Hand-over note after the visit to a rural electrical wholesaler.

Their customers live at the end of long overhead lines. The mains sags in the evening and climbs at night; lamps pulse, pumps stall and boiler controls fail. They want a wall-mounted, single-phase voltage stabiliser for the whole house, 1,200 a year.

**Electrical**
- Mains of 160 to 250 V, 50 Hz. The house is to get 220 V, within 3 V either way.
- Line current up to 125 A, continuous. That is the limit of the incoming line, so they accept less load current when the mains is low.
- About 300 corrections a day for ten years, each finished within 40 ms.
- When the mains is beyond correcting, drop the load and restore it unattended.
- The owner reads both voltages on the front, and can choose to pass the mains straight through.
- The supply can deliver 6 kA into a short circuit. The unit must clear that safely.
- No more than 650 W of heat at full current.

**Installation**
- Hallway or utility room, 0 to 40 °C, IP20, with 150 mm free above and below.
- At most 420 mm wide, 1,150 mm high and 200 mm from the wall, controls included.
- At most 65 kg, as two fitters lift it onto four M8 anchors in masonry.
- Five single-core copper cables come from below: live and neutral in, live and neutral out, earth. They are 25 to 35 mm² and 10 to 12.5 mm over the insulation.
- No screws visible from the front. Nothing live can be reached without a tool.

**Money**
- Works cost below €750. They would rather have a plain box at that price than a handsome one above it.

**Design reasoning**

**Three volts at 125 amps**

The band is 6 V wide. To avoid hunting, a correction step must be clearly smaller than that. Ten years at 300 corrections a day is 1.1 million operations, each done in two mains cycles.

A motor-driven brush on a variable transformer gives a smooth voltage, but to cross 150 mm of track in 40 ms it would have to run at nearly 4 m/s. Relays on transformer taps are fast enough, but a million operations at this current is a contact-wear problem. I choose thyristors on the taps of an autotransformer. The old one goes out at current zero and the next fires, so a change takes at most one cycle, 20 ms, and no contact moves.

One row of taps needs a switch for every ratio. With coarse taps on the input and fine taps on the output, the ratios multiply. Four and four give 16 ratios; from 160 to 250 V that is 3.0% a step, or 6.6 V, which is more than the band. Five and five could reach 4.1 V with perfectly even steps, but turns are whole numbers, and at full current on a low mains some 6 V are lost inside the unit. I take six and six. The input taps lie at 132, 145, 160, 176, 194 and 213 turns, the output taps at 183 to 198 by threes. The usual step is 3.5 V. The widest gap, between 198/160 and 183/145, is 2.0% or 4.4 V. The ratios run from 0.86 to 1.50, so there is reserve at both ends.

**Two coils behind a shallow front**

A ring core is the lightest shape. One core of twice the section would either be 180 high before it is wound, too deep for 200 mm from the wall, or grow to 272 across and weigh 32 kg. Two cores of 190 x 108 x 90 weigh 12.7 kg each, so they save 7 kg of steel. At 220/183 = 1.20 V a turn and 3,540 mm² of net steel, the flux is 1.20/(4.44 x 50 x 0.00354) = 1.53 T.

Wound, each coil is 216 across and 126 high. Standing out from the wall edgeways it breaks the depth limit, and two side by side need 432 mm of width. So they lie flat against the back, one above the other.

The transformers work in parallel. Each has its own leads and its own thyristor pair at every tap, so the winding resistance shares the current. Each carries 62.5 A on the input side. Three 3.35 mm wires in hand give 26.4 mm², so 2.4 A/mm². The turns below the first tap carry only the difference of input and output current, 21 A, and need one 3.75 mm wire. The cost aim decides for aluminium: copper of equal resistance weighs twice as much and costs more per kilogram.

Each coil sits between silicone rings, a steel seat on the back and a dished steel disc. One M10 bolt and a disc spring hold it with 1.3 kN, although wound height varies.

**Live sinks in rising air**

In one half-wave a thyristor sees 62.5/√2 = 44 A rms, and about 50 A when the mains is high. TO-247 devices of 100 A do that and are cheap. There are 26 on each of two sinks: twelve pairs for the taps and two for the straight-through path.

I let the sinks be live. One thyristor of each tap pair then sits directly on the metal and only the other needs a ceramic pad. The sink's 16 x 31 rib also helps the 3 x 14 copper bar to carry the bus current. In return, each sink stands on four insulating posts 38 long, which leave 8 mm between its 30 mm pins and the chassis.

The rib runs across the case. An extrusion would have its fins across too, and block the rising air. So I cast the sink with round pins; the rib is too thick for pressure die casting, so it is gravity-cast A356 with milled faces.

Two 120 mm fans under the top plate draw air through slots in the back and bottom, over the sinks and coils. At an estimated 80 m³/h, 560 W warms the air by 560/(1.2 x 1,005 x 0.0222) = 21 K. Embossed pads hold the back 7 mm off the wall so that its slots can breathe.

**Cables, cover and wall**

The five terminals sit on a tongue of the bottom plate that leans 30 degrees, so cables run straight in. Each is a brass tunnel with a 9 x 9 mouth and two M8 set screws. Two moulded jaws grip the insulation, and the hatch below is notched round them, so it comes off with the cables in place.

A one-pole 125 A, 10 kA breaker stands on a bracket so that its lever reaches the front panel. The panel also carries the display and four keys.

The cover is one sheet of 1 mm steel. Its sides end in lips that turn inward by 35 degrees, and ten M3 screws enter them from behind, out of sight from the front. They lie about 26 mm from the wall, so a fitter needs a short key.

The unit is lifted under the ends of the bottom plate, 280 N each. At a depth of 75 mm that is 21 N·m, which a 1.5 x 70 gusset takes at 17 MPa.

**Making 1,200 a year**

Large sheet parts are turret-punched or laser-cut and bent. The back's pads and the cover's beads need small forming tools, but only the top plate earns a full press tool, for its two raised grilles and flange. Small insulating parts are moulded in flame-retardant polyamide, as many are used several times in each unit. Seats and clamp discs are spun on one mandrel. I buy the breaker, fans, thyristors, board terminals, splices, choke cores, display and fasteners.

Assembly starts with the welded and coated chassis. Fans, posts and terminals go in first, then the coils with their splices already crimped. Each gate board is soldered with its thyristors in a jig and screwed to its sink, and the module goes onto its posts. Chokes and control board follow. The leads are laid next, as some pass behind the breaker, which goes in after them. The cover comes last, with its ribbon and earth lead plugged while it stands off; then the hatch.

**Check against the note**

- Voltage: not shown yet. The ratios leave at most 2.2 V of error midway in the widest gap, so measuring error and hysteresis must share the other 0.8 V; both have to be worked out before release. Behaviour under load is to be tested.
- 125 A continuous: missed when the mains is above about 232 V. There 125 A of line current gives more than 132 A of load current, which is the limit of the 25 mm² output leads inside the case, so the load has to be held to 132 A. Below that the sections suffice; the temperatures are worked out only, so to be tested. At 250 V the load would be 125 x 250/220 = 142 A, so those leads must be 35 mm², and the output choke and its splices worked out for it. The 10 mm² output tap leads would then carry 71 A each, of the 75 A they are good for, so how evenly the two transformers share must be measured.
- 40 ms and ten years: 20 ms by principle for the change itself, so the firmware must measure and decide within the one cycle that is left; both to be tested. The fans are the wearing parts, and unscrew once the cover is off.
- Load drop, return and straight-through: the circuit is there, the controller's firmware is still to be written. To be tested.
- Voltages on the front: the display has its place; its readings also wait for the firmware. To be tested.
- 6 kA: missed. The breaker is rated for 10 kA; the whole unit is to be tested. The weak spot is mine: there are no semiconductor fuses, so a hard short on the output can destroy thyristors, and the gate board comes off with them. As they can burst, a semiconductor fuse must go in ahead of the input sink, its let-through worked out to spare them. Room for it is still to be found, and it costs money and some of the 90 W left for heat.
- Heat: 560 W estimated at 150 V and 125 A, against 650 W. The same sum is due for 250 V, where the output side carries most. To be tested.
- Size: met, against 420 x 1,150 x 200. It is 365 wide and 1,013.5 high. From the wall it is 169 with the lever at rest and 172.5 in mid-swing.
- Mass: met, at about 57 kg of the 65 allowed.
- 0 to 40 °C: missed near full current; the temperatures are to be tested. A thermal breaker carries less when it is hot, so it may trip near 125 A in a 40 °C room. It must become a hydraulic-magnetic one of 10 kA, which heat hardly shifts but which may be wider and dearer. Gravity can act on its plunger, so its maker must confirm the rating for a breaker lying on its side, as here.
- IP20: met on the wall, which covers the keyholes. Vent slots are at most 6 wide, and behind the two 40 mm holes in the back the coils' seats have only 11 mm ones. The gap between jaws and hatch is widest on 10 mm cables, about 8 mm, which is too narrow for a finger.
- Free space above and below: to be tested, with the temperatures.
- Anchors: met. Four keyholes with 18 mm eyes and 9 mm slots take M8 bolts. If only two bear, each carries 280 N, and 280/(8 x 2) = 18 MPa on the 2 mm back, which yields at 140 or more.
- Cables: the terminals take 25 to 35 mm². The jaws' grip is to be tested. On 12.5 mm cables they stand about 4.6 mm apart. That brings their screw heads to 43.7 mm from the back, unless the jaws sink into the insulation, so the hatch's notch reaches 45; at 42 they would stand nearly 2 mm past its edge. The jaw screws are M4 x 30, as M4 x 25 would have fewer than three threads in their nuts. A thinner cable beside a thick one could stay loose, so a roll of self-fusing rubber tape goes in the box, and the fitter winds it on until that cable is as thick as the thickest.
- Hidden screws: met, as all outer ones enter from behind, above or below. Tool-only access, like IP20, is met only with the hatch seated; on 12.5 mm cables its notch clears the jaw screws by only about 1 mm, so that is to be tested.
- Cost: not costed. Aluminium wire, common thyristors and sheet parts that mostly need no press die serve it.

The model that follows doesn't yet have the roll of tape, the fuse, the hydraulic-magnetic breaker, or the 35 mm² output leads with their choke and splices. I hold its release for these, for the sum of measuring error and hysteresis, and for the costing; the breaker must be settled before the bezel's mould is cut.

design.py (build123d, millimetres) builds the pieces and their assembly, and ends with product, the parts list, where each made piece names the folder of its shop programs. Its other words: bodies: what moves as one, the first standing still; joins: how the copies of a body hold; joints: a tree, each at 0 in the pose drawn; holds_by: the pair that keeps a setting, or hand, or load; stops: copies that meet at the end of a range; followers: pushed along until they touch; order: each copy with the way it comes from, and how far; show: about six seconds of the product at work; stands: false if it is held, hung or bolted down; mounted: what a wall, door or bench holds; yearly: how many are made in a year; spec: the ratings, loads, sizes and flows of such a product; drives: what moves each axis; tools: tool points with their payload; harnesses: wires and cables with their ends, holds and runs, cut to length. Part 1 of 3:

FILE: design.py
"""Wall-mounted thyristor voltage stabiliser: one phase, 220 V, 125 A, 36 steps."""

import math

from build123d import *


# z = 0 is the cover's lower edge, y = 0 the outside of the chassis back. A depth counts from there toward -y.

VOLTS, AMPS = 220, 125

# Cover
WIDTH, HEIGHT, COVER_T = 365, 1012, 1
COVER_REAR, SIDE_FRONT, CROWN = 30, 120, 155.5  # depths
BEVEL_X, BOW_R, FOLD_R = 151.5, 770, 4
LIP_END_W, LIP_SLANT = 12, 35  # the sides end in lips that turn inward
BEAD_X, BEAD_FROM, BEAD_TO, BEAD_W, BEAD_DEEP = 33.5, 187, 973, 6, 1.5
LIP_W, LIP_SCREW_AT, LIP_SCREW_ZS = 18, 12.5, [46 + 230 * k for k in range(5)]
NOTCH_FROM, NOTCH_W, NOTCH_PLAY = 2, 12, 0.75  # the lips pass the end plates with room, and ride on the upper one only
BOND_DEPTH, BOND_Z, BOND_FLANGE_D, BOND_FLANGE_T, BOND_L = 75, 50, 5.5, 1, 11  # the cover's earth stud
TAB_W, TAB_T, TAB_EYE, TAB_KNEE, TAB_RISE = 6.3, 0.8, 9, 7, 7  # IEC 61210 spade tab on that stud

# Chassis
CHASSIS_T, FLANK_SHORT, FLANK_HOLE = 2, 5, 4  # its slanted flanks lie behind the cover's lips and end short of their bends
WALL_GAP, WALL_PAD = 7, (32, 56, 12)  # embossed pads: height; width, length and corner of their tops
KEYHOLES = [(x, z) for x in (-125, 125) for z in (140, 940)]
KEYHOLE_EYE, KEYHOLE_SLOT, KEYHOLE_RISE = 18, 9, 20  # for M8 anchors
VENT_L, VENT_W, VENT_PITCH = 12, 5, (16, 10)
BACK_VENTS = [(0, 415, 15, 7), (0, 265, 15, 7), (0, 80, 6, 2)]  # x, z, columns, rows; three quarters of the air come in through the sinks' pins
BORE_VENT_D = 40  # fresh air for each toroid's bore
TRUNK_X, TRUNK_DS = 154, (24, 28)  # the bundles of tap leads, right and left
SADDLES = [(TRUNK_X, 430)] + [(-TRUNK_X, z) for z in (630, 530, 280)]
SADDLE_H, SADDLE_W, SADDLE_T, SADDLE_SPAN, SADDLE_FOOT, SADDLE_PAD_T = 92, 12, 3, 48, 17, 2
SADDLE_TOP = SADDLE_H + SADDLE_PAD_T
COOLING_MOUNTS = [(140, z, 0) for z in (250, 340, 485, 630, 770, 890)] + [(65, 975, 90)]  # x, z, turn from upward
FAN_MOUNTS = [(-65, 975, 270)]
FIRING_MOUNTS = [(150, z, 0) for z in (225, 372)]
TIE_MOUNTS = COOLING_MOUNTS + FAN_MOUNTS + FIRING_MOUNTS
MOUNT_SIDE, MOUNT_T, MOUNT_BRIDGE, MOUNT_SLOT = 19, 1.5, (8, 9, 5), (8, 5, 2)
EARTH_STUD = (-40, 98)

# End plates
PLATE_T, PLATE_W, PLATE_REAR_W, PLATE_PLAY = 1.5, 360, 332, 0.5
PLATE_FLANGE_W, PLATE_FLANGE, LOW_FLANGE = 316, 22, 9
TOP_Z, BOTTOM_Z = HEIGHT - 3.5 - PLATE_T, 5  # their undersides
NOTCH_ZS = (BOTTOM_Z, TOP_Z + PLATE_T + NOTCH_PLAY - NOTCH_W / 2)
GRILLE_D, GRILLE_TOP_D, GRILLE_H = 117, 92, 5
GRILLE_SLOTS = [(28, 55, 7.5, 8, 6, 3.2, 34), (20, 41, 12, 7.5, 5.5, 3, 42)]  # drops: count; radius and angle of the first head; length, head, tail, slant
BOTTOM_VENTS = (118, 35, 3, 4)  # x, depth, columns, rows
TONGUE_ROOT, TONGUE_L, TONGUE_W, TONGUE_LEAN = 14, 66, 130, 30  # carries the terminals
OPENING_W, OPENING_FRONT = 134, 126
HATCH_W, HATCH_R, HATCH_SCREW_X, HATCH_SCREW_DEPTHS = 168, 4, 76, (28, 110)
HATCH_REAR, HATCH_FRONT, HATCH_NOTCH_W, HATCH_NOTCH_FRONT = 6, 135, 104, 45  # the notch passes the cable clamp, also when 12.5 mm cables hold its jaws apart
GUSSET_X, GUSSET_L, GUSSET_H, GUSSET_TIP = 160, 105, 70, 6  # the unit is lifted under these ends of the bottom plate

# Fans: 120 x 25 frame, holes on a square of 105
FAN_XS, FAN_DEPTH = (-80, 80), 72
FAN_SIDE, FAN_H, FAN_HOLES, FAN_FLANGE, FAN_BORE, FAN_HUB = 120, 25, 105, 4, 116, 42
FAN_SCREW_D, FAN_PILOT = 5, 4.3
FAN_CORNER, FAN_WALL, FAN_WEB, FAN_STRUT_W, FAN_STRUT_T = 6, 1.5, (10, 2), 4, 2.5
STATOR_D, STATOR_H, FAN_AIR_GAP, FAN_SHAFT_D, FAN_TIP_GAP = 32, 20, 0.5, 3, 1.5
BLADES, BLADE_T, BLADE_SECTIONS = 7, 1.4, [(18, 20, 50), (FAN_BORE / 2, 36, 27)]  # radius, chord, pitch angle

# Autotransformers
TOROID_ZS, TOROID_TURNS, TOROID_SIDES = (615, 850), (-50, -178), (1, -1)  # the lower one's leads run down the right side, the upper one's down the left
CORE_OD, CORE_ID, CORE_H, CORE_RING_T, CORE_TAPE_T = 190, 108, 90, 1, 1
COMMON_OD, COMMON_ID, COMMON_H, COMMON_R, BARRIER_T = 200, 90, 105, 7, 0.5  # one layer of wire outside, two in the bore
COIL_OD, COIL_ID, COIL_H, COIL_R, WRAP_T = 215, 61, 125, 18, 0.5  # two more outside, four in the bore
WIRE_D, COMMON_WIRE_D, IN_HAND, TURN_GAP, SLEEVE_T = 3.35, 3.75, 3, 5, 0.5
INPUT_TAPS = (132, 145, 160, 176, 194, 213)  # turns from neutral; 1.67 T at the cut-off of 280 V
OUTPUT_TAPS = (183, 186, 189, 192, 195, 198)
# The ends fan out radially, so that a crimping head has 11 between any two splices: angle, z
NEUTRAL_END, SENSOR_END = (50, 14), (114, -30)
TAP_ENDS = [(NEUTRAL_END[0] - 13 * row, 28 * (k - 1.5)) for row in (3, 2, 1) for k in range(4)]
SPLICE_FROM, SPLICE_L, SPLICE_GRIP = 120, 32, 15
TAP_SPLICE, NEUTRAL_SPLICE, CHOKE_SPLICE = (16, 4.5), (8, 2.8), (13, 7.5)  # across the jacket; bore for a lead of 10, 4 and 25 + 4 mm2
VOLTS_A_TURN = VOLTS / OUTPUT_TAPS[0]
COMMON_AMPS = round(AMPS / 2 * (1 - INPUT_TAPS[0] / OUTPUT_TAPS[-1]))  # in each transformer, at the greatest boost
CUSHION_OD, CUSHION_ID, CUSHION_T = 136, 96, 3  # narrow rings of solid silicone, which leave most of the faces to the air
TRAY_FLOOR, TRAY_WALL, TRAY_BORE, TRAY_RIM, TRAY_FILLET, TRAY_LEAD_IN = 3, 2.5, 226, 22, 1, 1.2  # the coil has 5 all round
TRAY_NOTCH_W, TRAY_NOTCH_Z = 80, 7  # the rising air passes behind the coil
TRAY_COLLAR_H = 2  # centres the rear cushion
TRAY_EARS, EAR_D, EAR_RIB_T, EAR_RIB_H, EAR_RIB_SPLAY = [(x, y) for x in (-86, 86) for y in (-105, 105)], 24, 2.4, 8, 20
WINDING_SENSOR, SENSOR_SLEEVE_D, SENSOR_SLEEVE_L = (16, 6, 2.5), 3, 12
DISC_D, DISC_T, DISH_D, DISH_FLOOR_D, DISH_DEEP = 136, 2, 80, 38, 20
DISH_VENT_COUNT, DISH_VENT_D = 10, 11  # too small for a finger
CENTRE_BOLT_L, BUSH_D, BUSH_HOLE, BUSH_FLANGE_D, BUSH_FLANGE_T = 120, 13, 13.5, 30, 2
LAND_Z = DISC_T + TRAY_FLOOR
TOROID_MID = LAND_Z + CUSHION_T + WRAP_T + COIL_H / 2
TOROID_TOP = TOROID_MID + COIL_H / 2 + WRAP_T
DISH_Z = TOROID_TOP + CUSHION_T - DISH_DEEP

# Switch modules. In a module x runs along the rib, y across it and z out of the wall.
MODULES = [(415, 0), (265, 180)]  # z and turn of the input and the output module
SINK_L, SINK_W, SINK_T = 260, 120, 6
RIB_T, RIB_H = 16, 31
RIB_FOOT, RIB_STOCK, SINK_DRAFT = 4, 1.2, 2.5  # the foot stays as cast; flanks and crest are milled
PIN_D, PIN_L, PIN_ROOT, PIN_PITCH, PIN_COUNT = 7, 30, 1.2, 11.5, (22, 10)
RIDGE_L, RIDGE_FROM, RIDGE_PITCH, RIDGE_H, RIDGE_COUNT = 240, 15, 5, 1.5, 6
SINK_POSTS, POST_H, POST_D, POST_FOOT = [(x, y) for x in (-108, 108) for y in (-51, 51)], 38, 10, 18
POST_FOOT_T, POST_RIB_L, POST_RIB_T, POST_PILOT = 2.5, 15, 2.4, 3.5
PROBE_W, PROBE_T, PROBE_FROM, PROBE_TO = 12, 6, -5, 19  # the thermistor's ceramic block; its leads leave beyond the live rib's end
BOARD_T, GATE_BOARD, GATE_BOARD_X = 1.6, (272, 128), 4  # its low-voltage end stands out past the rib
BOARD_SPACERS = [(x, y) for x in (-72, 72) for y in (-51, 51)] + [(122, 51)]
SPACER_FLATS, SPACER_STUD, SPACER_THREAD = 8, 6, 10
DRIVER_HOLE = 9  # the sink's screws go in through the board
FIRING_PLUG, SENSOR_PLUG = (121, 22), (135, 42)
FIRING_ORDER = (6, 5, 4, 7, 3, 2, 1)  # the switches along the plug; 7 is the bypass
FIRING_PINS, SENSOR_PINS = ("+12V", "GND", *[f"FIRE{n}" for n in FIRING_ORDER], "GND", "NTC", "AGND"), ("NTC", "AGND")
CREST_THREAD, CREST_DRILLED, SEAT_THREAD = 11.5, 13.5, 7.5
COPPER_T, BUS_W, BUS_END, ROOT_R, STUD_MARGIN = 3, 14, 116, 1.5, 10
BUS_STUD_XS, BUS_LAND_W, BUS_LAND_L = (-158, -141), 22, 40  # main lead, bypass lead
SEAT_PITCH = 18
CELL_XS = [2 * SEAT_PITCH * k for k in range(-3, 4)]  # a cell is two thyristors, their stud and their pulse transformer
# Each transformer has a cell of its own at each tap, so a thyristor carries 44 A rms and loses 33 W: flank as a turn, x, tap
SWITCHES = [(turn, x, first + k % 3) for turn, xs, first in ((0, CELL_XS[:-1], 1), (180, CELL_XS[1:], 4)) for k, x in enumerate(xs)]
BYPASS = (180, CELL_XS[0], 7)  # two thyristors side by side for one half-wave; the other module has those for the other
TO247_W, TO247_L, TO247_T, TO247_HOLE, TO247_HOLE_Y = 16, 21, 5, 3.6, 6.2  # JEDEC TO-247
LEAD_PITCH, LEAD_W, LEAD_T, LEAD_Z, LEAD_L, LEAD_HOLE = 5.45, 1.4, 0.8, 2.7, 11, 1.9  # the leads at their largest; the hole clears their corners by 0.3
SEAT_Z, PAD_W, PAD_L, PAD_T = SINK_T + 13, 18, 23, 1
STUD_Y, STUD_BASE, STUD_BASE_H, STUD_L, STUD_PIN_D, STUD_PIN_L, STUD_PIN_HOLE = 25, 13, 7, 12, 1.5, 3.5, 1.8
STUD_PINS = [(x, 3.4 * (k - 1.5)) for x in (-5, 5) for k in range(4)]
CONTACT_D, CONTACT_HOLE, CONTACT_H, CONTACT_FLANGE_D, CONTACT_FLANGE_T = 8, 8.2, 3, 11, 1
SPACER_L = RIB_H + COPPER_T + CONTACT_FLANGE_T
BOARD_Z = SINK_T + SPACER_L
LUG_T = 1.5
# Of each pair one thyristor has its anode tab on the live sink, the other on a pad; all lie in thermal paste: turn, x, thickness of the pad
SEATS = [(turn, x + way * SEAT_PITCH / 2, pad * (tap != BYPASS[2])) for turn, x, tap in (*SWITCHES, BYPASS) for way, pad in ((-1, 0), (1, PAD_T))]
SENSOR_SEAT = (0, CELL_XS[-1] + SEAT_PITCH / 2, 0)

# Chokes, current transformer and control board
CHOKES = [(-118, 68), (118, 68)]  # input, output
CHOKE_OD, CHOKE_ID, CHOKE_H, CHOKE_R = 57, 35.5, 25, 3
CHOKE_TURNS, LITZ_D, LITZ_BEND, CHOKE_TAPE_T, CHOKE_TAPE_W = 8, 7.5, 8, 1, 5
WOUND_OD, WOUND_ID, WOUND_H = 73, 19.5, 41
CHOKE_TAIL_X, CHOKE_TAIL_Y = 12, 57
CHEEK_D, CHEEK_T = 50, 3
CHOKE_HALF = WOUND_H / 2 + CHEEK_T
LEAD_SADDLES, LEAD_SADDLE_H = [(x, 158) for x, _ in CHOKES], 17  # a choke's two leads are tied down just beyond their splices
SENSOR_AT, SENSOR_HOLES, SENSOR_EYE = (-130, 190), 46, 22
SENSOR_D, SENSOR_WINDOW, SENSOR_T, SENSOR_NECK, SENSOR_FOOT_W, SENSOR_FOOT_T = 35, 13, 14, 24, 11, 3
CONTROL_Z, CONTROL_BOARD, CONTROL_BOARD_Y, STANDOFF_L = 163, (170, 92), -8, 12
MODULE_PLUGS, COOLING_PLUG, CURRENT_PLUG, PANEL_PLUG = [(79, 10), (-79, 10)], (68, 13), (-62, 28), (0, 27)
MAINS_STUDS, NEUTRAL_PAD, NEUTRAL_HOLE = [(x, -46) for x in (-61, 61)], (0, -44), 3.6  # input, output; the neutral lead is soldered in
COOLING_PINS = ("+12V", "FAN1", "+12V", "FAN2", "COIL1", "GND", "COIL2", "GND")
PANEL_PINS = ("+3V3", "+3V3", "GND", "GND", "TO_PANEL", "GND", "FROM_PANEL", "GND", "+3V3", "GND")
CURRENT_PINS = ("CT", "VREF")
CONTROL_HOLES = [(x, y) for x in (-79, 79) for y in (-32, 32)]

# Terminal block for 25 to 40 mm2: L out, N out, PE, N in, L in
WAY_XS, TERMINAL_UP = [19 * k for k in range(-2, 3)], 44
TUNNEL_W, TUNNEL_L, TUNNEL_H, TUNNEL_R = 16, 32, 20, 1
POCKET_W, POCKET_H, MOUTH_LIP, LIP_FILLET = TUNNEL_W + 0.2, TUNNEL_H + 0.2, 0.5, 0.4
MOUTH_W, MOUTH_H, MOUTH_SILL, CLAMP_YS = 9, 9, 3, (-9, 9)
BLOCK_L, BLOCK_FLOOR, BLOCK_WALL, BLOCK_H, BLOCK_SCREW_X, BLOCK_FOOT_W = 42, 2.6, 2.6, 33, 56, 14
TERMINAL_SCREW_L, SHROUD_D, SHROUD_BORE = 16, 13, 8.6  # a shroud round each screw keeps fingers off it
NEUTRAL_T, NEUTRAL_PIN_W, NEUTRAL_Y, NEUTRAL_BAR_Z, NEUTRAL_BAR_W = 4, 8, 30, -14, 18
NEUTRAL_STUD_XS, FERRULE_H = (-22, 0, 22), 6
JAW_L, JAW_W, JAW_H, JAW_WALL, JAW_Y = 96, 13, 9, 3, -28.5  # two jaws on the tongue clamp the cables in line with the tunnels
JAW_SEAT_D, JAW_SEAT_DEEP, JAW_POCKET = 12, 4.5, 12.4  # for cables of 9.5 to 12.5
JAW_SCREW_XS = [(left + right) / 2 for left, right in zip(WAY_XS, WAY_XS[1:])]

# Breaker: one pole of 27 with a nose of 45 (DIN 43880), on an upright rail 35 x 7.5 (IEC 60715)
BREAKER_Z, NOSE_DEPTH = 70, 152
BREAKER_L, BREAKER_W, SHOULDER_H, NOSE_L, NOSE_H = 81, 27, 44, 45, 68
PIVOT_X, PIVOT_Z, DRUM_R, DRUM_W = -10.5, 63, 10, 16
LEVER_L, LEVER_T, LEVER_THROW = 18.5, 5, 80
RAIL_W, RAIL_TROUGH, RAIL_H, RAIL_T, RAIL_L, RAIL_SLOTS = 35, 27, 7.5, 1, 48, (-12.5, 12.5)
RAIL_SLOT, HOOK_REACH, HOOK_H = (15, 5.3), 1.8, 5
BREAKER_MOUTH_Z, BREAKER_FUNNEL, FUNNEL_W, CAGE_L, SCREW_WELL_D, SCREW_WELL_H, AXLE_D = 20, 4, 14, 15, 9, 8, 3
END_STOP_W, END_STOP_L, END_STOP_H, END_STOP_BEVEL = 8, 44, 32, 10
BRACKET_SPAN, BRACKET_W, BRACKET_T, BRACKET_UP, BRACKET_FOOT = 120, 30, 2.5, 9, 19
BRACKET_SCREWS = [(x, BRACKET_UP + y) for x in (-71, 71) for y in (-8, 8)]
CLIP_UP, CLIP_W, CLIP_L, CLIP_T, RIBBON_W, RIBBON_T = 72, 19, 12, 1.5, 13.5, 1  # an arm of the bracket holds the ribbon off the mains leads
RAIL_DEPTH = NOSE_DEPTH - NOSE_H - RAIL_H

# Control panel. In the panel y counts up from the bezel's middle and z out from the cover's crown.
BEZEL_Z, BEZEL_W, BEZEL_H, BEZEL_T, BEZEL_R = 105.5, 106, 137, 3.5, 3
CUTOUT_W, CUTOUT_H = 98, 129
BEZEL_WALL, SKIRT_T, BEZEL_RIB, BEZEL_FILLET = 2.2, 1.8, 1.2, 0.6
GUIDE_Z, GLASS_Z = -1.5, -0.5  # where the keys' guides and the window's frame end
GROOVE_YS, GROOVE_R, GROOVE_DEEP = (-10, 9), 1, 0.4  # above and below the keys
DISPLAY_Y, WINDOW_W, WINDOW_H, WINDOW_Z, DISPLAY_WELL_W, DISPLAY_WELL_H = 32, 71, 37, 1.2, 88, 41
WELL_W, WELL_H, WELL_FLOOR_W, WELL_FLOOR_H, WELL_Z = 97, 33.5, 48, 29, -6
WELL_Y = BREAKER_Z - BEZEL_Z
KEYS = [(-40, -0.5, 180), (-11, 1.5, 270), (11, -2.5, 90), (40, -0.5, 0)]  # x, y, way the arrow points
KEY_R, KEY_CORNER, KEY_TOP, KEY_TRAVEL, KEY_PLAY = 8, 1.4, 3.8, 0.3, 0.2
KEY_FLANGE_R, KEY_FLANGE_T, KEY_WALL, KEY_FACE_T, KEY_STEM_D = 6.9, 1.2, 1.1, 1.5, 2.2
KEY_FLOAT = 0.4  # between flange and guide, so that no switch is held pressed
KEY_Z = GUIDE_Z - KEY_FLOAT
SWITCH_SIDE, SWITCH_H, SWITCH_BODY_H, SWITCH_LEGS, SWITCH_LEG_PITCH, PLUNGER_D, PLUNGER_IN = 6, 5, 3.5, (9, 0.7, 0.3), 4.5, 3.5, 2
BOSS_D, BOSS_PILOT = 6, 2.3
CLAMP_X, CLAMP_Y = [(size - BOSS_D - PLATE_PLAY) / 2 for size in (CUTOUT_W, CUTOUT_H)]  # these bosses locate it in the cut-out
CLAMP_Z, CLAMP_TIP_X, CLAMP_KNEE, CLAMP_TAIL, CLAMP_W, CLAMP_T = -8.5, 63, 7, 5, 14, 0.5
CLAMP_FREE = 4  # degrees that the leaf is bent further than it sits
PANEL_BOSSES = [(x, y) for x in (-25, 25) for y in (-11, 60.5)]
PANEL_BOARD, PANEL_BOARD_Y, PANEL_BOARD_Z = (92, 82), 24.5, -12.5
RIBBON_PLUG = (0, 44)
LCD_W, LCD_H, LCD_T, LCD_PITCH, LCD_PIN, LCD_HEADER = 80, 46, 9, 2.54, 0.64, (2.6, 2.5, 2.5)
LCD_PINS = [(LCD_PITCH * (k - 5.5), DISPLAY_Y + y) for y in (-20, 20) for k in range(12)]

# Standard parts by thread
CLEARANCE = {3: 3.4, 4: 4.5, 5: 5.5, 6: 6.6, 10: 11}
CLOSE_FIT = {3: 3.2, 4: 4.3}
PAN_HEADS = {2.9: (5.5, 2.4), 3: (5.6, 2.4), 4: (8, 3.1), 4.2: (8, 3.5), 5: (9.5, 3.7), 6: (12, 4.6)}  # across, high
BUTTON_HEAD = (7.6, 2.2, 2.5)  # M4: across, high, socket
SUNK_HEADS = {3: 6.7, FAN_SCREW_D: 7}  # across
HEXAGONS = {4: (7, 3.2), 6: (10, 5.2), 10: (16, 8.4)}  # across flats, height of the nut
WASHERS = {3: (3.2, 7, 0.5), 4: (4.3, 9, 1), 5: (5.3, 11, 1.2), 6: (6.4, 14, 1.5), 10: (10.2, 28, 1)}  # DIN 137 M3, DIN 6796 and a disc spring, pressed flat
SERRATED_WASHER = (4.3, 8, 0.5)
CLINCH = {3: (4.2, 6.3, 1.5), 4: (5.4, 7.9, 2), 5: (6.4, 8.7, 2), 6: (8.7, 11, 4)}  # shank, body, height
STANDOFF_D = 7.1

MOULD_R = 0.8  # inside corners of the mouldings

UP = (Align.CENTER, Align.CENTER, Align.MIN)
DOWN = (Align.CENTER, Align.CENTER, Align.MAX)
FLIP = Rot(180, 0, 0)


def on_back(x, z, depth=CHASSIS_T, turn=0):
    """A frame parallel to the wall: x to the right, y up, z out of the wall."""
    return Location((x, -depth, z), (90, 0, turn))


def sag(x):
    """How far the bow has fallen back from its crown at x."""
    return BOW_R - math.sqrt(BOW_R**2 - x**2)


def on_lip(side, along, z=0):
    """A frame on the outside of the cover's left (-1) or right (1) lip, so far from its bend: y up, z outward."""
    slant = math.radians(LIP_SLANT)
    origin = (side * (WIDTH / 2 - along * math.sin(slant)), along * math.cos(slant) - COVER_REAR, z)
    return Location(origin, (90, side * (90 + LIP_SLANT), 0))


def lead_out(end, radius):
    """A frame on the line along which an end leaves its toroid, z outward."""
    angle, z = end
    return Rot(0, 0, angle) * Location((radius, 0, z), (0, 90, 0))


LIP_SCREWS = [on_lip(side, LIP_SCREW_AT, z) for side in (-1, 1) for z in LIP_SCREW_ZS]
TERMINALS = Location((0, -TONGUE_ROOT, BOTTOM_Z), (90 + TONGUE_LEAN, 0, 0)) * Pos(0, TERMINAL_UP)
PANEL = on_back(0, BEZEL_Z, CROWN)
RAIL_FACE = on_back(0, BREAKER_Z, RAIL_DEPTH + RAIL_H)
RIBBON_CLIP = on_back(0, BREAKER_Z + CLIP_UP, RAIL_DEPTH)
BOND = Location((COVER_T - WIDTH / 2, -BOND_DEPTH, BOND_Z), (0, 90, 0))
TRAYS = [on_back(0, z) for z in TOROID_ZS]
TOROIDS = [tray * Location((0, 0, TOROID_MID), (0, 0, turn)) for tray, turn in zip(TRAYS, TOROID_TURNS)]
SPLICES = [[toroid * lead_out(end, SPLICE_FROM) for end in (NEUTRAL_END, *TAP_ENDS)] for toroid in TOROIDS]
WINDING_SENSORS = [toroid * lead_out(SENSOR_END, COMMON_OD / 2 + BARRIER_T) for toroid in TOROIDS]
DISH_SLOPE = math.degrees(math.atan2(2 * DISH_DEEP, DISH_D - DISH_FLOOR_D))
DISH_VENTS = [spot * Location((0, 0, DISH_DEEP / 2), (0, -DISH_SLOPE, 0)) for spot in PolarLocations((DISH_D + DISH_FLOOR_D) / 4, DISH_VENT_COUNT, 180 / DISH_VENT_COUNT)]
CHOKE_SPLICES = [Pos(x + side * CHOKE_TAIL_X, -CHASSIS_T - CHOKE_HALF, z + CHOKE_TAIL_Y - SPLICE_GRIP) for x, z in CHOKES for side in (-1, 1)]
CONTROL = on_back(0, CONTROL_Z, STANDOFF_L)
SINKS = [on_back(0, z, CHASSIS_T + POST_H, turn) for z, turn in MODULES]
FANS = [Pos(x, -FAN_DEPTH, TOP_Z) for x in FAN_XS]


def bent_strip(points, t, radius=None):
    """Section of bent sheet. One face runs through the points and the metal lies to their left."""
    radius = radius or t
    near = [Vector(*p) for p in points]
    ways = [(b - a).normalized() for a, b in zip(near, near[1:])]
    lefts = [Vector(-way.Y, way.X) for way in ways]
    far = [p + (a + b) * (t / (1 + a.dot(b))) for p, a, b in zip(near, lefts[:1] + lefts, lefts + lefts[-1:])]
    with BuildSketch() as section:
        Polygon(*near, *far[::-1], align=None)
        for p, q, a, b in zip(near[1:], far[1:], ways, ways[1:]):
            outer, inner = (p, q) if a.cross(b).Z > 0 else (q, p)
            fillet(section.vertices().sort_by_distance(inner)[0], radius)
            fillet(section.vertices().sort_by_distance(outer)[0], radius + t)
    return section.sketch


def inside_corners(part):
    """Every edge at which two faces meet in a hollow corner."""
    def hollow(edge):
        (normal, along), *others = sides[edge]
        return any(other.cross(normal).dot(along) > math.sin(math.radians(10)) for other, _ in others)

    sides = {}
    for face in part.faces():
        for edge in face.edges():
            sides.setdefault(edge, []).append((face.normal_at(edge @ 0.5), edge % 0.5))
    return part.edges().filter_by(hollow)


def roots(part, z):
    """The inside corners where walls, ribs and bosses stand on a face at z."""
    return inside_corners(part).filter_by_position(Axis.Z, z - 0.01, z + 0.01)


def cover_plan(inset=0):
    """The cover's outline from above: bow, bevels, sides, and lips that run on to the back."""
    right = [(BEVEL_X, sag(BEVEL_X) - CROWN), (WIDTH / 2, -SIDE_FRONT), (WIDTH / 2, -COVER_REAR), (WIDTH / 2 - COVER_REAR * math.tan(math.radians(LIP_SLANT)), 0)]
    left = [(-x, y) for x, y in right[::-1]]
    with BuildSketch() as plan:
        with BuildLine():
            Polyline(*right, *left)
            ThreePointArc(left[-1], (0, -CROWN), right[0])
        make_face()
        fillet(plan.vertices(), FOLD_R + COVER_T)
        if inset:
            offset(amount=-inset)
    return plan.sketch


def plate_plan():
    """The flat of an end plate: it fills the cover and narrows with the chassis behind it."""
    rear = CHASSIS_T + 2 * PLATE_T
    shoulder = rear + (PLATE_W - PLATE_REAR_W) / 2 / math.tan(math.radians(LIP_SLANT))
    right = [(PLATE_W / 2, -2 * COVER_REAR), (PLATE_W / 2, -shoulder), (PLATE_REAR_W / 2, -rear)]
    with BuildSketch() as plan:
        add(cover_plan(COVER_T + PLATE_PLAY))
        with Locations((0, -COVER_REAR)):
            Rectangle(PLATE_W, CROWN, align=(Align.CENTER, Align.MAX), mode=Mode.INTERSECT)
        Polygon(*right, *[(-x, y) for x, y in right[::-1]], align=None)
    return plan.sketch


def drop(length, head, tail):
    """A drop-shaped slot: its head is centred on the origin, its tail toward -x."""
    lean = math.degrees(math.asin((head - tail) / 2 / length))
    a, b = Vector(0, head / 2).rotate(Axis.Z, lean), Vector(0, tail / 2).rotate(Axis.Z, lean) - Vector(length, 0)
    with BuildSketch() as slot:
        with BuildLine():
            ThreePointArc((a.X, -a.Y), (head / 2, 0), a)
            Line(a, b)
            ThreePointArc(b, (-length - tail / 2, 0), (b.X, -b.Y))
            Line((b.X, -b.Y), (a.X, -a.Y))
        make_face()
    return slot.sketch


def ring_section(outside, inside, height, corner, grow=0):
    """Half section of a ring about the sketch's y axis, grown all round."""
    with BuildSketch() as section:
        with Locations(((outside + inside) / 4, 0)):
            Rectangle((outside - inside) / 2 + 2 * grow, height + 2 * grow)
        if corner + grow:
            fillet(section.vertices(), corner + grow)
    return section.sketch


def arrow(grow=0):
    """Outline of a key, pointing along x."""
    with BuildSketch() as outline:
        RegularPolygon(KEY_R + 2 * grow, 3)
        fillet(outline.vertices(), KEY_CORNER + grow)
    return outline.sketch


def rail_foot():
    """The room that a DIN foot leaves for its rail: a recess with a hook behind each lip."""
    with BuildSketch() as room:
        Rectangle(RAIL_W + 0.2, RAIL_T + 0.1, align=(Align.CENTER, Align.MAX))
        Rectangle(RAIL_W - 2 * HOOK_REACH, RAIL_H, align=(Align.CENTER, Align.MAX))
    return room.sketch


def lead_at(seat, pin):
    """Where a thyristor's cathode (-1), anode (0) or gate (1) crosses the board."""
    turn, x, pad = seat
    return Rot(0, 0, turn) * Pos(x + pin * LEAD_PITCH, RIB_T / 2 + pad + LEAD_Z)


def control_net(net, module):
    """What the control board calls a net of a module's firing plug."""
    return {"+12V": "+12V", "GND": "GND", "AGND": "GND"}.get(net, f"M{module}_{net}")


def seat_at(turn, x, height=0):
    """A frame on a flank of the rib, z along the thyristor's screw."""
    return Rot(0, 0, turn) * Location((x, RIB_T / 2 + height, SEAT_Z), (-90, 0, 0))


# ---------------------------------------------------------------- Case


def make_cover():
    with BuildPart() as bead:
        with BuildSketch(Plane.XY.offset(0.2)):
            SlotOverall(BEAD_TO - BEAD_FROM + 0.4, BEAD_W + 0.4, rotation=90)
        extrude(amount=-BEAD_DEEP - 0.2, taper=45)
    with BuildPart() as cover:
        with BuildSketch():
            add(cover_plan())
            add(cover_plan(COVER_T), mode=Mode.SUBTRACT)
            ends = [(on_lip(side, LIP_W) * Pos(0, 0, out)).position for side, out in ((-1, 50), (-1, -5), (1, -5), (1, 50))]
            Polygon(*[(p.X, p.Y) for p in ends], align=None, mode=Mode.SUBTRACT)
        extrude(amount=HEIGHT)
        # Two beads, sunk from the front with walls at 45 degrees
        for x in (-BEAD_X, BEAD_X):
            face = on_back(x, (BEAD_FROM + BEAD_TO) / 2, CROWN - sag(x)) * Rot(0, math.degrees(math.asin(x / BOW_R)), 0)
            for under, mode in ((COVER_T, Mode.ADD), (0, Mode.SUBTRACT)):
                with Locations(face * Pos(0, 0, -under)):
                    add(bead.part, mode=mode)
        with BuildSketch(Plane(PANEL)):
            Rectangle(CUTOUT_W, CUTOUT_H)
        extrude(amount=2 * BEZEL_T, both=True, mode=Mode.SUBTRACT)
        # In the lips: holes for clinch nuts, and notches that pass the end plates
        with Locations(*LIP_SCREWS):
            Hole(CLINCH[3][0] / 2, 2 * COVER_T)
        with Locations(*[on_lip(side, LIP_W, z) for side in (-1, 1) for z in NOTCH_ZS]):
            Box(2 * (LIP_W - NOTCH_FROM), NOTCH_W, 3 * COVER_T, mode=Mode.SUBTRACT)
        with Locations(*[on_lip(side, LIP_W, HEIGHT) for side in (-1, 1)]):
            Box(2 * (LIP_W - LIP_END_W), 2 * BOTTOM_Z, 3 * COVER_T, mode=Mode.SUBTRACT)
    return cover.part


def make_chassis():
    edge = (on_lip(1, FLANK_SHORT) * Pos(0, 0, CHASSIS_T)).position
    right = [(edge.X, edge.Y), (edge.X + edge.Y * math.tan(math.radians(LIP_SLANT)), 0)]
    pad_w, pad_l, pad_r = WALL_PAD
    with BuildPart() as chassis:
        with BuildSketch(Plane.XY.offset(BOTTOM_Z + PLATE_T)):
            add(bent_strip(right + [(-x, y) for x, y in right[::-1]], CHASSIS_T))
        extrude(amount=TOP_Z - BOTTOM_Z - PLATE_T)
        # Four pads stand it off the wall
        for depth, mode in ((0, Mode.ADD), (CHASSIS_T, Mode.SUBTRACT)):
            with BuildSketch(*[Plane(on_back(x, z, depth) * FLIP) for x, z in KEYHOLES]):
                RectangleRounded(pad_w + 2 * WALL_GAP, pad_l + 2 * WALL_GAP, pad_r + WALL_GAP)
            extrude(amount=WALL_GAP, taper=45, mode=mode)
        with BuildSketch(Plane.XZ):
            with Locations(*KEYHOLES):
                SlotCenterToCenter(KEYHOLE_RISE, KEYHOLE_SLOT, rotation=90)
                with Locations((0, -KEYHOLE_RISE / 2)):
                    Circle(KEYHOLE_EYE / 2)
            for x, z, columns, rows in BACK_VENTS:
                with Locations((x, z)), GridLocations(*VENT_PITCH, columns, rows):
                    SlotOverall(VENT_L, VENT_W)
            for d, spots in CHASSIS_HOLES:
                with Locations(*spots):
                    Circle(d / 2)
        extrude(amount=WALL_GAP, both=True, mode=Mode.SUBTRACT)
        with Locations(*[place * Pos(0, 0, CHASSIS_T) for place in LIP_SCREWS]):
            CounterSinkHole(FLANK_HOLE / 2, SUNK_HEADS[3] / 2, CHASSIS_T, 90)
    return chassis.part


def pressed_top_plate(plan, flange_w=PLATE_FLANGE_W, flange=PLATE_FLANGE):
    """The top plate before it is pierced: two raised discs and a flange."""
    foot, top = GRILLE_D / 2, GRILLE_TOP_D / 2
    with BuildPart() as plate:
        extrude(plan, PLATE_T)
        with BuildSketch(Plane.YZ):  # flange for the spot welds
            add(bent_strip([(-CHASSIS_T, PLATE_T - flange), (-CHASSIS_T, PLATE_T), (-CHASSIS_T - 4 * PLATE_T, PLATE_T)], PLATE_T))
        extrude(amount=flange_w / 2, both=True)
        for x in FAN_XS:
            with Locations((x, -FAN_DEPTH)):
                Cylinder(foot + 2, PLATE_T, align=UP, mode=Mode.SUBTRACT)
            with BuildSketch(Plane.XZ.offset(FAN_DEPTH)):
                add(bent_strip([(x + foot + 2, PLATE_T), (x + foot, PLATE_T), (x + top, PLATE_T + GRILLE_H), (x, PLATE_T + GRILLE_H)], PLATE_T, 2 * PLATE_T))
            revolve(axis=Axis((x, -FAN_DEPTH, 0), (0, 0, 1)))
    return plate.part


def make_top_plate():
    with BuildPart() as plate:
        add(pressed_top_plate(plate_plan()))
        with BuildSketch():
            for count, radius, first, length, head, tail, slant in GRILLE_SLOTS:
                slot = drop(length, head, tail)
                with Locations(*[(x, -FAN_DEPTH) for x in FAN_XS]), PolarLocations(radius, count, first):
                    add(slot, rotation=slant)
        extrude(amount=2 * GRILLE_H, both=True, mode=Mode.SUBTRACT)
        with Locations(*[(x, -FAN_DEPTH, PLATE_T) for x in FAN_XS]), GridLocations(FAN_HOLES, FAN_HOLES, 2, 2):
            CounterSinkHole(FAN_SCREW_D / 2 + 0.1, SUNK_HEADS[FAN_SCREW_D] / 2, PLATE_T, 90)
    return plate.part


def make_bottom_plate():
    lean = math.radians(TONGUE_LEAN)
    tip = (-TONGUE_ROOT - TONGUE_L * math.sin(lean), TONGUE_L * math.cos(lean))
    relief = TONGUE_ROOT - 2 * PLATE_T
    vent_x, vent_depth, columns, rows = BOTTOM_VENTS
    with BuildPart() as plate:
        with BuildSketch():
            add(plate_plan())
            with Locations((0, -relief)):
                Rectangle(OPENING_W, OPENING_FRONT - relief, align=(Align.CENTER, Align.MAX), mode=Mode.SUBTRACT)
            with Locations((-vent_x, -vent_depth), (vent_x, -vent_depth)), GridLocations(*VENT_PITCH, columns, rows):
                SlotOverall(VENT_L, VENT_W, mode=Mode.SUBTRACT)
            with Locations(*HATCH_SCREWS):
                Circle(CLINCH[4][0] / 2, mode=Mode.SUBTRACT)
        extrude(amount=PLATE_T)
        with BuildSketch(Plane.YZ):
            add(bent_strip([(-relief, 0), (-CHASSIS_T, 0), (-CHASSIS_T, PLATE_FLANGE)], PLATE_T))
        extrude(amount=PLATE_FLANGE_W / 2, both=True)
        with Locations((0, -CHASSIS_T, LOW_FLANGE)):  # room for the punch that bends the tongue
            Box(OPENING_W + 20, 4 * PLATE_T, PLATE_FLANGE, align=UP, mode=Mode.SUBTRACT)
        with BuildSketch(Plane.YZ):
            add(bent_strip([tip, (-TONGUE_ROOT, 0), (-relief, 0)], PLATE_T))
        extrude(amount=TONGUE_W / 2, both=True)
        with Locations(*[Pos(0, 0, -BOTTOM_Z) * place for place in BLOCK_SCREWS + JAW_SCREWS]):
            Hole(CLINCH[4][0] / 2, PLATE_T)
    return plate.part


def make_terminal_hatch():  # comes off with the cables in place
    with BuildPart() as hatch:
        with BuildSketch() as outline:
            with Locations((0, -HATCH_REAR)):
                Rectangle(HATCH_W, HATCH_FRONT - HATCH_REAR, align=(Align.CENTER, Align.MAX))
            Rectangle(HATCH_NOTCH_W, 2 * HATCH_NOTCH_FRONT, mode=Mode.SUBTRACT)
            fillet(outline.vertices(), HATCH_R)
            with Locations(*HATCH_SCREWS):
                Circle(CLEARANCE[4] / 2, mode=Mode.SUBTRACT)
        extrude(amount=PLATE_T)
    return hatch.part


def make_gusset():  # stitch-welded between back and bottom plate
    with BuildPart() as gusset:
        with BuildSketch() as outline:
            Polygon((0, 0), (GUSSET_L, 0), (GUSSET_L, GUSSET_TIP), (GUSSET_TIP, GUSSET_H), (0, GUSSET_H), align=None)
            fillet([v for v in outline.vertices() if v.X and v.Y], GUSSET_TIP / 2)
        extrude(amount=PLATE_T)
    return gusset.part


def hat_strip(height):
    inner = SADDLE_SPAN / 2 - SADDLE_T
    left = [(-SADDLE_SPAN / 2 - SADDLE_FOOT, 0), (-inner, 0), (-inner, height - SADDLE_T)]
    with BuildPart() as saddle:
        with BuildSketch(Plane.YZ):
            add(bent_strip(left + [(-y, z) for y, z in left[::-1]], SADDLE_T))
        extrude(amount=SADDLE_W / 2, both=True)
    return saddle.part


def make_tie_saddle():  # carries a bundle of tap leads
    return hat_strip(SADDLE_H)


def make_lead_saddle():  # braces a choke's leads against short-circuit forces
    return hat_strip(LEAD_SADDLE_H)


def make_saddle_pad():  # keeps the leads from chafing on the steel
    with BuildPart() as pad:
        Box(SADDLE_W, SADDLE_SPAN - 4 * SADDLE_T, SADDLE_PAD_T, align=UP)
    return pad.part


def make_tie_mount():
    with BuildPart() as mount:
        Box(MOUNT_SIDE, MOUNT_SIDE, MOUNT_T, align=UP)
        Box(*MOUNT_BRIDGE, align=UP)
        with Locations((0, 0, MOUNT_T)):
            Box(*MOUNT_SLOT, align=UP, mode=Mode.SUBTRACT)
    return mount.part


def make_fan_frame():  # hangs under z = 0 and blows upward
    with BuildPart() as frame:
        with BuildSketch(Plane.XY, Plane.XY.offset(FAN_FLANGE - FAN_H)):
            RectangleRounded(FAN_SIDE, FAN_SIDE, FAN_CORNER)
            with GridLocations(FAN_HOLES, FAN_HOLES, 2, 2):
                Circle(FAN_PILOT / 2, mode=Mode.SUBTRACT)
        extrude(amount=-FAN_FLANGE)
        Cylinder(FAN_BORE / 2 + FAN_WALL, FAN_H, align=DOWN)
        with PolarLocations((FAN_BORE + FAN_WEB[0]) / 2, 4, 45):
            Box(*FAN_WEB, FAN_H, align=DOWN)
        Hole(FAN_BORE / 2)
        # Struts, motor plate and stator
        with PolarLocations((FAN_BORE + FAN_HUB) / 4, 4, 45):
            Box((FAN_BORE - FAN_HUB) / 2 + FAN_WALL, FAN_STRUT_W, FAN_STRUT_T, align=DOWN)
        Cylinder(FAN_HUB / 2, FAN_STRUT_T, align=DOWN)
        Cylinder(STATOR_D / 2, STATOR_H, align=DOWN)
        Hole(FAN_SHAFT_D / 2)
    return frame.part


def make_fan_rotor():
    middle = -FAN_H / 2 - FAN_TIP_GAP
    with BuildPart() as blade:
        for radius, chord, pitch in BLADE_SECTIONS:
            with BuildSketch(Plane.YZ.offset(radius)), Locations((0, middle)):
                Rectangle(chord, BLADE_T, rotation=-pitch)
        loft()
    with BuildPart() as rotor:
        with Locations((0, 0, middle)):
            Cylinder(FAN_HUB / 2, STATOR_H)
        with PolarLocations(0, BLADES):
            add(blade.part)
        Cylinder(FAN_BORE / 2 - FAN_TIP_GAP, FAN_H, align=DOWN, mode=Mode.INTERSECT)
        Cylinder(STATOR_D / 2 + FAN_AIR_GAP, STATOR_H + 0.1, align=DOWN, mode=Mode.SUBTRACT)
        with Locations((0, 0, -FAN_STRUT_T)):
            Cylinder(FAN_SHAFT_D / 2 - 0.02, STATOR_H, align=DOWN)
    return rotor.part


# ---------------------------------------------------------------- Autotransformers


def make_core():
    with BuildPart() as core:
        Cylinder(CORE_OD / 2, CORE_H)
        Hole(CORE_ID / 2)
    return core.part


def make_core_ring():
    with BuildPart() as ring:
        Cylinder(CORE_OD / 2, CORE_RING_T, align=UP)
        Hole(CORE_ID / 2)
    return ring.part


def wound_layer(outer, inner, gaps=(NEUTRAL_END,)):
    """The shell between two ring sections. Its turns part where an end from below passes, or its first turn meets its last."""
    with BuildPart() as layer:
        with BuildSketch(Plane.XZ):
            add(outer)
            add(inner, mode=Mode.SUBTRACT)
        revolve(axis=Axis.Z)
        with Locations(*[lead_out(end, CORE_OD / 2 - TURN_GAP) for end in gaps]):
            Cylinder(TURN_GAP / 2, COIL_OD / 4, align=UP, mode=Mode.SUBTRACT)
    return layer.part


def tap_wires():
    """The section of a tap: three wires come out and go back, in a ring. At the winding's two ends they are doubled to fill the barrel."""
    with BuildSketch() as wires:
        with PolarLocations((WIRE_D + COMMON_WIRE_D) / 2 + 0.1, 2 * IN_HAND):
            Circle(WIRE_D / 2)
    return wires.sketch


def make_core_tape():
    ringed = (CORE_OD, CORE_ID, CORE_H + 2 * CORE_RING_T, 0)
    return wound_layer(ring_section(*ringed, CORE_TAPE_T), ring_section(*ringed))


def make_common_winding():
    """One aluminium wire. Its start is the neutral; its finish comes out amid the first tap's wires and is crimped with them."""
    taped = ring_section(CORE_OD, CORE_ID, CORE_H + 2 * CORE_RING_T, 0, CORE_TAPE_T)
    root = (COMMON_OD - COMMON_WIRE_D) / 2
    with BuildPart() as winding:
        add(wound_layer(ring_section(COMMON_OD, COMMON_ID, COMMON_H, COMMON_R), taped, [((NEUTRAL_END[0] + TAP_ENDS[0][0]) / 2, 0)]))
        with Locations(lead_out(NEUTRAL_END, root), lead_out(TAP_ENDS[0], root)):
            Cylinder(COMMON_WIRE_D / 2, SPLICE_FROM + SPLICE_GRIP - root, align=UP)
    return winding.part


def make_barrier_tape():
    """Half-lapped class F film between the two windings."""
    common = (COMMON_OD, COMMON_ID, COMMON_H, COMMON_R)
    return wound_layer(ring_section(*common, BARRIER_T), ring_section(*common), (NEUTRAL_END, TAP_ENDS[0]))


def make_tap_winding():
    """Three aluminium wires in hand, from the first tap to the last. Each tap keeps its enamel as far as its splice."""
    root, barrier = COIL_OD / 2 - WIRE_D, ring_section(COMMON_OD, COMMON_ID, COMMON_H, COMMON_R, BARRIER_T)
    with BuildPart() as winding:
        add(wound_layer(ring_section(COIL_OD, COIL_ID, COIL_H, COIL_R), barrier, (NEUTRAL_END, TAP_ENDS[0])))
        with BuildSketch(*[Plane(lead_out(end, root)) for end in TAP_ENDS]):
            add(tap_wires())
        extrude(amount=SPLICE_FROM + SPLICE_GRIP - root)
        with Locations(lead_out(SENSOR_END, COMMON_OD / 2)):  # the turns lie over the thermistor
            Box(*[size + 2 * BARRIER_T for size in WINDING_SENSOR], align=UP, mode=Mode.SUBTRACT)
            Cylinder(TURN_GAP / 2, COIL_R, align=UP, mode=Mode.SUBTRACT)
    return winding.part


def make_winding_wrap():
    coil = (COIL_OD, COIL_ID, COIL_H, COIL_R)
    with BuildPart() as wrap:
        add(wound_layer(ring_section(*coil, WRAP_T), ring_section(*coil), (NEUTRAL_END, SENSOR_END)))
        with Locations(*[lead_out(end, COIL_OD / 2) for end in TAP_ENDS]):  # the tape parts round the taps
            Hole(COMMON_WIRE_D / 2 + WIRE_D + WRAP_T, WIRE_D)
    return wrap.part


def make_splice(outside, lead_bore, *wires):
    """A butt connector in its heat-shrink jacket, as crimped: one barrel is closed round the winding's wires, the other takes the lead."""
    with BuildPart() as splice:
        Cylinder(outside / 2, SPLICE_L, align=UP)
        chamfer(splice.edges().filter_by(GeomType.CIRCLE), 1)
        with BuildSketch():
            add(wires)
        extrude(amount=SPLICE_GRIP, mode=Mode.SUBTRACT)
        with Locations((0, 0, SPLICE_L)):
            Hole(lead_bore / 2, SPLICE_GRIP)
    return splice.part


def make_tray():
    """Its land lies on the clamp seat's flange and only bears pressure; the rim guides the coil in and keeps it off the chassis."""
    rim, reach = TRAY_BORE / 2 + TRAY_WALL, math.hypot(*TRAY_EARS[0])
    ways = [Rot(0, 0, math.degrees(math.atan2(y, x))) for x, y in TRAY_EARS]
    slope, step = math.tan(math.radians(1)), DISC_D / 2 + 1
    collar = CUSHION_ID / 2 - TRAY_FILLET - TRAY_WALL / 2
    with BuildPart() as tray:
        with BuildSketch(Plane.XZ) as section:
            add(bent_strip([(collar, DISC_T), (step, DISC_T), (step + 3 * DISC_T, 0), (rim, 0)], TRAY_FLOOR))
            with Locations((collar, DISC_T)):
                Trapezoid(TRAY_WALL, TRAY_FLOOR + TRAY_COLLAR_H, 89, align=(Align.CENTER, Align.MIN))
            Polygon((TRAY_BORE / 2, 0), (rim + TRAY_RIM * slope, 0), (rim, TRAY_RIM), (TRAY_BORE / 2 + TRAY_RIM * slope, TRAY_RIM), align=None)
            chamfer(section.vertices().sort_by_distance((TRAY_BORE / 2, TRAY_RIM))[0], TRAY_LEAD_IN)
        revolve(axis=Axis.Z)
        # Four ears, each with a rib along both edges
        with BuildSketch(), Locations(*ways):
            with Locations((reach, 0)):
                Circle(EAR_D / 2)
            Polygon((rim - 12, -EAR_D), (reach + 3, 0.5 - EAR_D / 2), (reach + 3, EAR_D / 2 - 0.5), (rim - 12, EAR_D), align=None)
        extrude(amount=TRAY_FLOOR, taper=1)
        with BuildSketch(Plane.XY.offset(TRAY_FLOOR)), Locations(*ways):
            for side in (-1, 1):
                with Locations(((rim + reach) / 2 - 2.5, side * (EAR_D / 2 + 2.5))):
                    Rectangle(reach - rim + 1, EAR_RIB_T, rotation=-side * EAR_RIB_SPLAY)
        extrude(amount=EAR_RIB_H, taper=1)
        fillet(inside_corners(tray.part), TRAY_FILLET)
        with BuildSketch(Plane.XZ) as notch:
            with Locations((0, TRAY_NOTCH_Z + TRAY_RIM / 2)):
                Trapezoid(TRAY_NOTCH_W + TRAY_RIM, TRAY_RIM, 60, rotation=180)
            fillet(notch.vertices(), TRAY_FLOOR)
        extrude(amount=TRAY_BORE, both=True, mode=Mode.SUBTRACT)
        with Locations(*TRAY_EARS):
            Hole(CLEARANCE[6] / 2)
    return tray.part


def make_cushion():
    with BuildPart() as cushion:
        Cylinder(CUSHION_OD / 2, CUSHION_T, align=UP)
        Hole(CUSHION_ID / 2)
    return cushion.part


def dish_section():
    return bent_strip([(0, 0), (DISH_FLOOR_D / 2, 0), (DISH_D / 2, DISH_DEEP), (DISC_D / 2, DISH_DEEP)], DISC_T, 4 * DISC_T)


def pierced_dish(hole):
    """Its cone reaches into the coil's bore and lets the air through."""
    with BuildPart() as dish:
        with BuildSketch(Plane.XZ):
            add(dish_section())
        revolve(axis=Axis.Z)
        Hole(hole / 2)
        with Locations(*DISH_VENTS):
            Hole(DISH_VENT_D / 2, 2 * DISC_T)
    return dish.part

def make_clamp_seat():
    """Spot-welded to the chassis; the centre bolt stands in it."""
    return pierced_dish(CLEARANCE[10])


def make_clamp_disc():
    """The lock nut is run down until the disc spring lies flat, which gives 1.3 kN on a coil of any height from 115 to 132."""
    return pierced_dish(BUSH_HOLE)


def make_flanged_bush(bore, d, height, flange_d, flange_t):
    with BuildPart() as bush:
        Cylinder(flange_d / 2, flange_t, align=UP)
        Cylinder(d / 2, height, align=UP)
        Hole(bore / 2)
    return bush.part


def make_winding_sensor():
    """Lies between the two windings, where they are hottest; its leads come out in a sleeve."""
    with BuildPart() as sensor:
        Box(*WINDING_SENSOR, align=UP)
        fillet(sensor.edges().group_by(Axis.Z)[-1], 1)
        Cylinder(SENSOR_SLEEVE_D / 2, SENSOR_SLEEVE_L, align=UP)
    return sensor.part


# ---------------------------------------------------------------- Switch modules


def cast_heat_sink():  # poured in a gravity die, as the solid rib is too thick for a pressure die
    """The casting: a ridged base with round pins toward the wall and a rib toward the board."""
    grid = [spot.position for spot in GridLocations(PIN_PITCH, PIN_PITCH, *PIN_COUNT)]
    kept_free = [(spot, 13) for spot in SINK_POSTS] + [(spot, 7.5) for spot in BOARD_SPACERS]
    slope = math.tan(math.radians(SINK_DRAFT))
    foot = RIB_T / 2 + RIB_STOCK + (SINK_T + RIB_H) * slope
    with BuildPart() as pin:
        with BuildSketch(Plane.XZ) as section:
            Polygon((0, 0), (0, -PIN_L), (PIN_D / 2 - PIN_L * slope, -PIN_L), (PIN_D / 2, 0), align=None)
            Rectangle(PIN_PITCH / 2 - 0.1, SINK_T / 2, align=(Align.MIN, Align.MIN))
            chamfer(section.vertices().sort_by_distance((PIN_D / 2, 0))[0], PIN_ROOT)
        revolve(axis=Axis.Z)
    with BuildPart() as casting:
        with BuildSketch(Plane.YZ) as section:
            Rectangle(SINK_W, SINK_T, align=(Align.CENTER, Align.MIN))
            Trapezoid(2 * foot, SINK_T + RIB_H + RIB_STOCK, 90 - SINK_DRAFT, align=(Align.CENTER, Align.MIN))
            fillet(section.vertices().sort_by_distance((0, SINK_T))[:2], 3)
        extrude(amount=SINK_L / 2, both=True)
        with BuildSketch():
            RectangleRounded(SINK_L, SINK_W, 3)
        extrude(amount=2 * RIB_H, taper=SINK_DRAFT, mode=Mode.INTERSECT)
        with BuildSketch(Plane.XY.offset(SINK_T)):
            with Locations(*[(0, side * (RIDGE_FROM + (k + 0.5) * RIDGE_PITCH)) for side in (-1, 1) for k in range(RIDGE_COUNT)]):
                Rectangle(RIDGE_L, RIDGE_PITCH - RIDGE_H)
        extrude(amount=RIDGE_H, taper=30)
        with Locations(*[p for p in grid if all(math.dist((p.X, p.Y), spot) > room for spot, room in kept_free)]):
            add(pin.part)
    return casting.part


def make_heat_sink():
    with BuildPart() as sink:
        add(cast_heat_sink())
        with BuildSketch(Plane.YZ), Locations((0, SINK_T + RIB_FOOT)):
            Rectangle(2 * RIB_T, RIB_H, align=(Align.CENTER, Align.MIN))
            Rectangle(RIB_T, RIB_H - RIB_FOOT, align=(Align.CENTER, Align.MIN), mode=Mode.SUBTRACT)
        extrude(amount=SINK_L / 2, both=True, mode=Mode.SUBTRACT)
        with Locations(*[seat_at(turn, x) for turn, x, _ in (*SEATS, SENSOR_SEAT)]):  # M3, TO-247 seats; opposite seats share a drilled hole
            Hole(3 / 2, SEAT_THREAD)
            Hole(2.5 / 2, RIB_T)
        with Locations(*[(x, 0, SINK_T + RIB_H) for x in CELL_XS]):  # M4
            Hole(4 / 2, CREST_THREAD)
            Hole(3.3 / 2, CREST_DRILLED)
        with Locations((0, 0, SINK_T)):
            for d, spots in ((CLEARANCE[4], SINK_POSTS), (4, BOARD_SPACERS)):
                with Locations(*spots):
                    Hole(d / 2, SINK_T)
    return sink.part


def make_sink_post():
    with BuildPart() as post:
        with BuildSketch():
            RectangleRounded(POST_FOOT, POST_FOOT, 2)
        extrude(amount=POST_FOOT_T, taper=1)
        with BuildSketch():
            Circle(POST_D / 2)
        extrude(amount=POST_H, taper=0.7)
        for turn in (0, 90):
            with BuildSketch():
                Rectangle(POST_RIB_L, POST_RIB_T, rotation=turn)
            extrude(amount=POST_H, taper=0.7)
        fillet(inside_corners(post.part), MOULD_R)
        # A pilot for a tapping screw from each end; the web between them insulates
        with BuildSketch(Plane.XY, Plane(Pos(0, 0, POST_H) * FLIP)):
            Circle(POST_PILOT / 2)
        extrude(amount=POST_H / 2 - 2, taper=0.5, mode=Mode.SUBTRACT)
    return post.part


def make_thyristor():
    """TO-247: the origin is the hole in the tab; cathode, anode and gate run from -x."""
    with BuildPart() as thyristor:
        with Locations((0, TO247_HOLE_Y - TO247_L / 2)):
            Box(TO247_W, TO247_L, TO247_T, align=UP)
        chamfer(thyristor.edges().group_by(Axis.Z)[-1], 0.5)
        Hole(TO247_HOLE / 2)
        with Locations((0, TO247_HOLE_Y - TO247_L - LEAD_L / 2, LEAD_Z)), GridLocations(LEAD_PITCH, 0, 3, 1):
            Box(LEAD_W, LEAD_L, LEAD_T)
    return thyristor.part


def make_insulating_pad():
    with BuildPart() as pad:
        with Locations((0, TO247_HOLE_Y - TO247_L / 2)):
            Box(PAD_W, PAD_L, PAD_T, align=UP)
        Hole(CLOSE_FIT[3] / 2)
    return pad.part
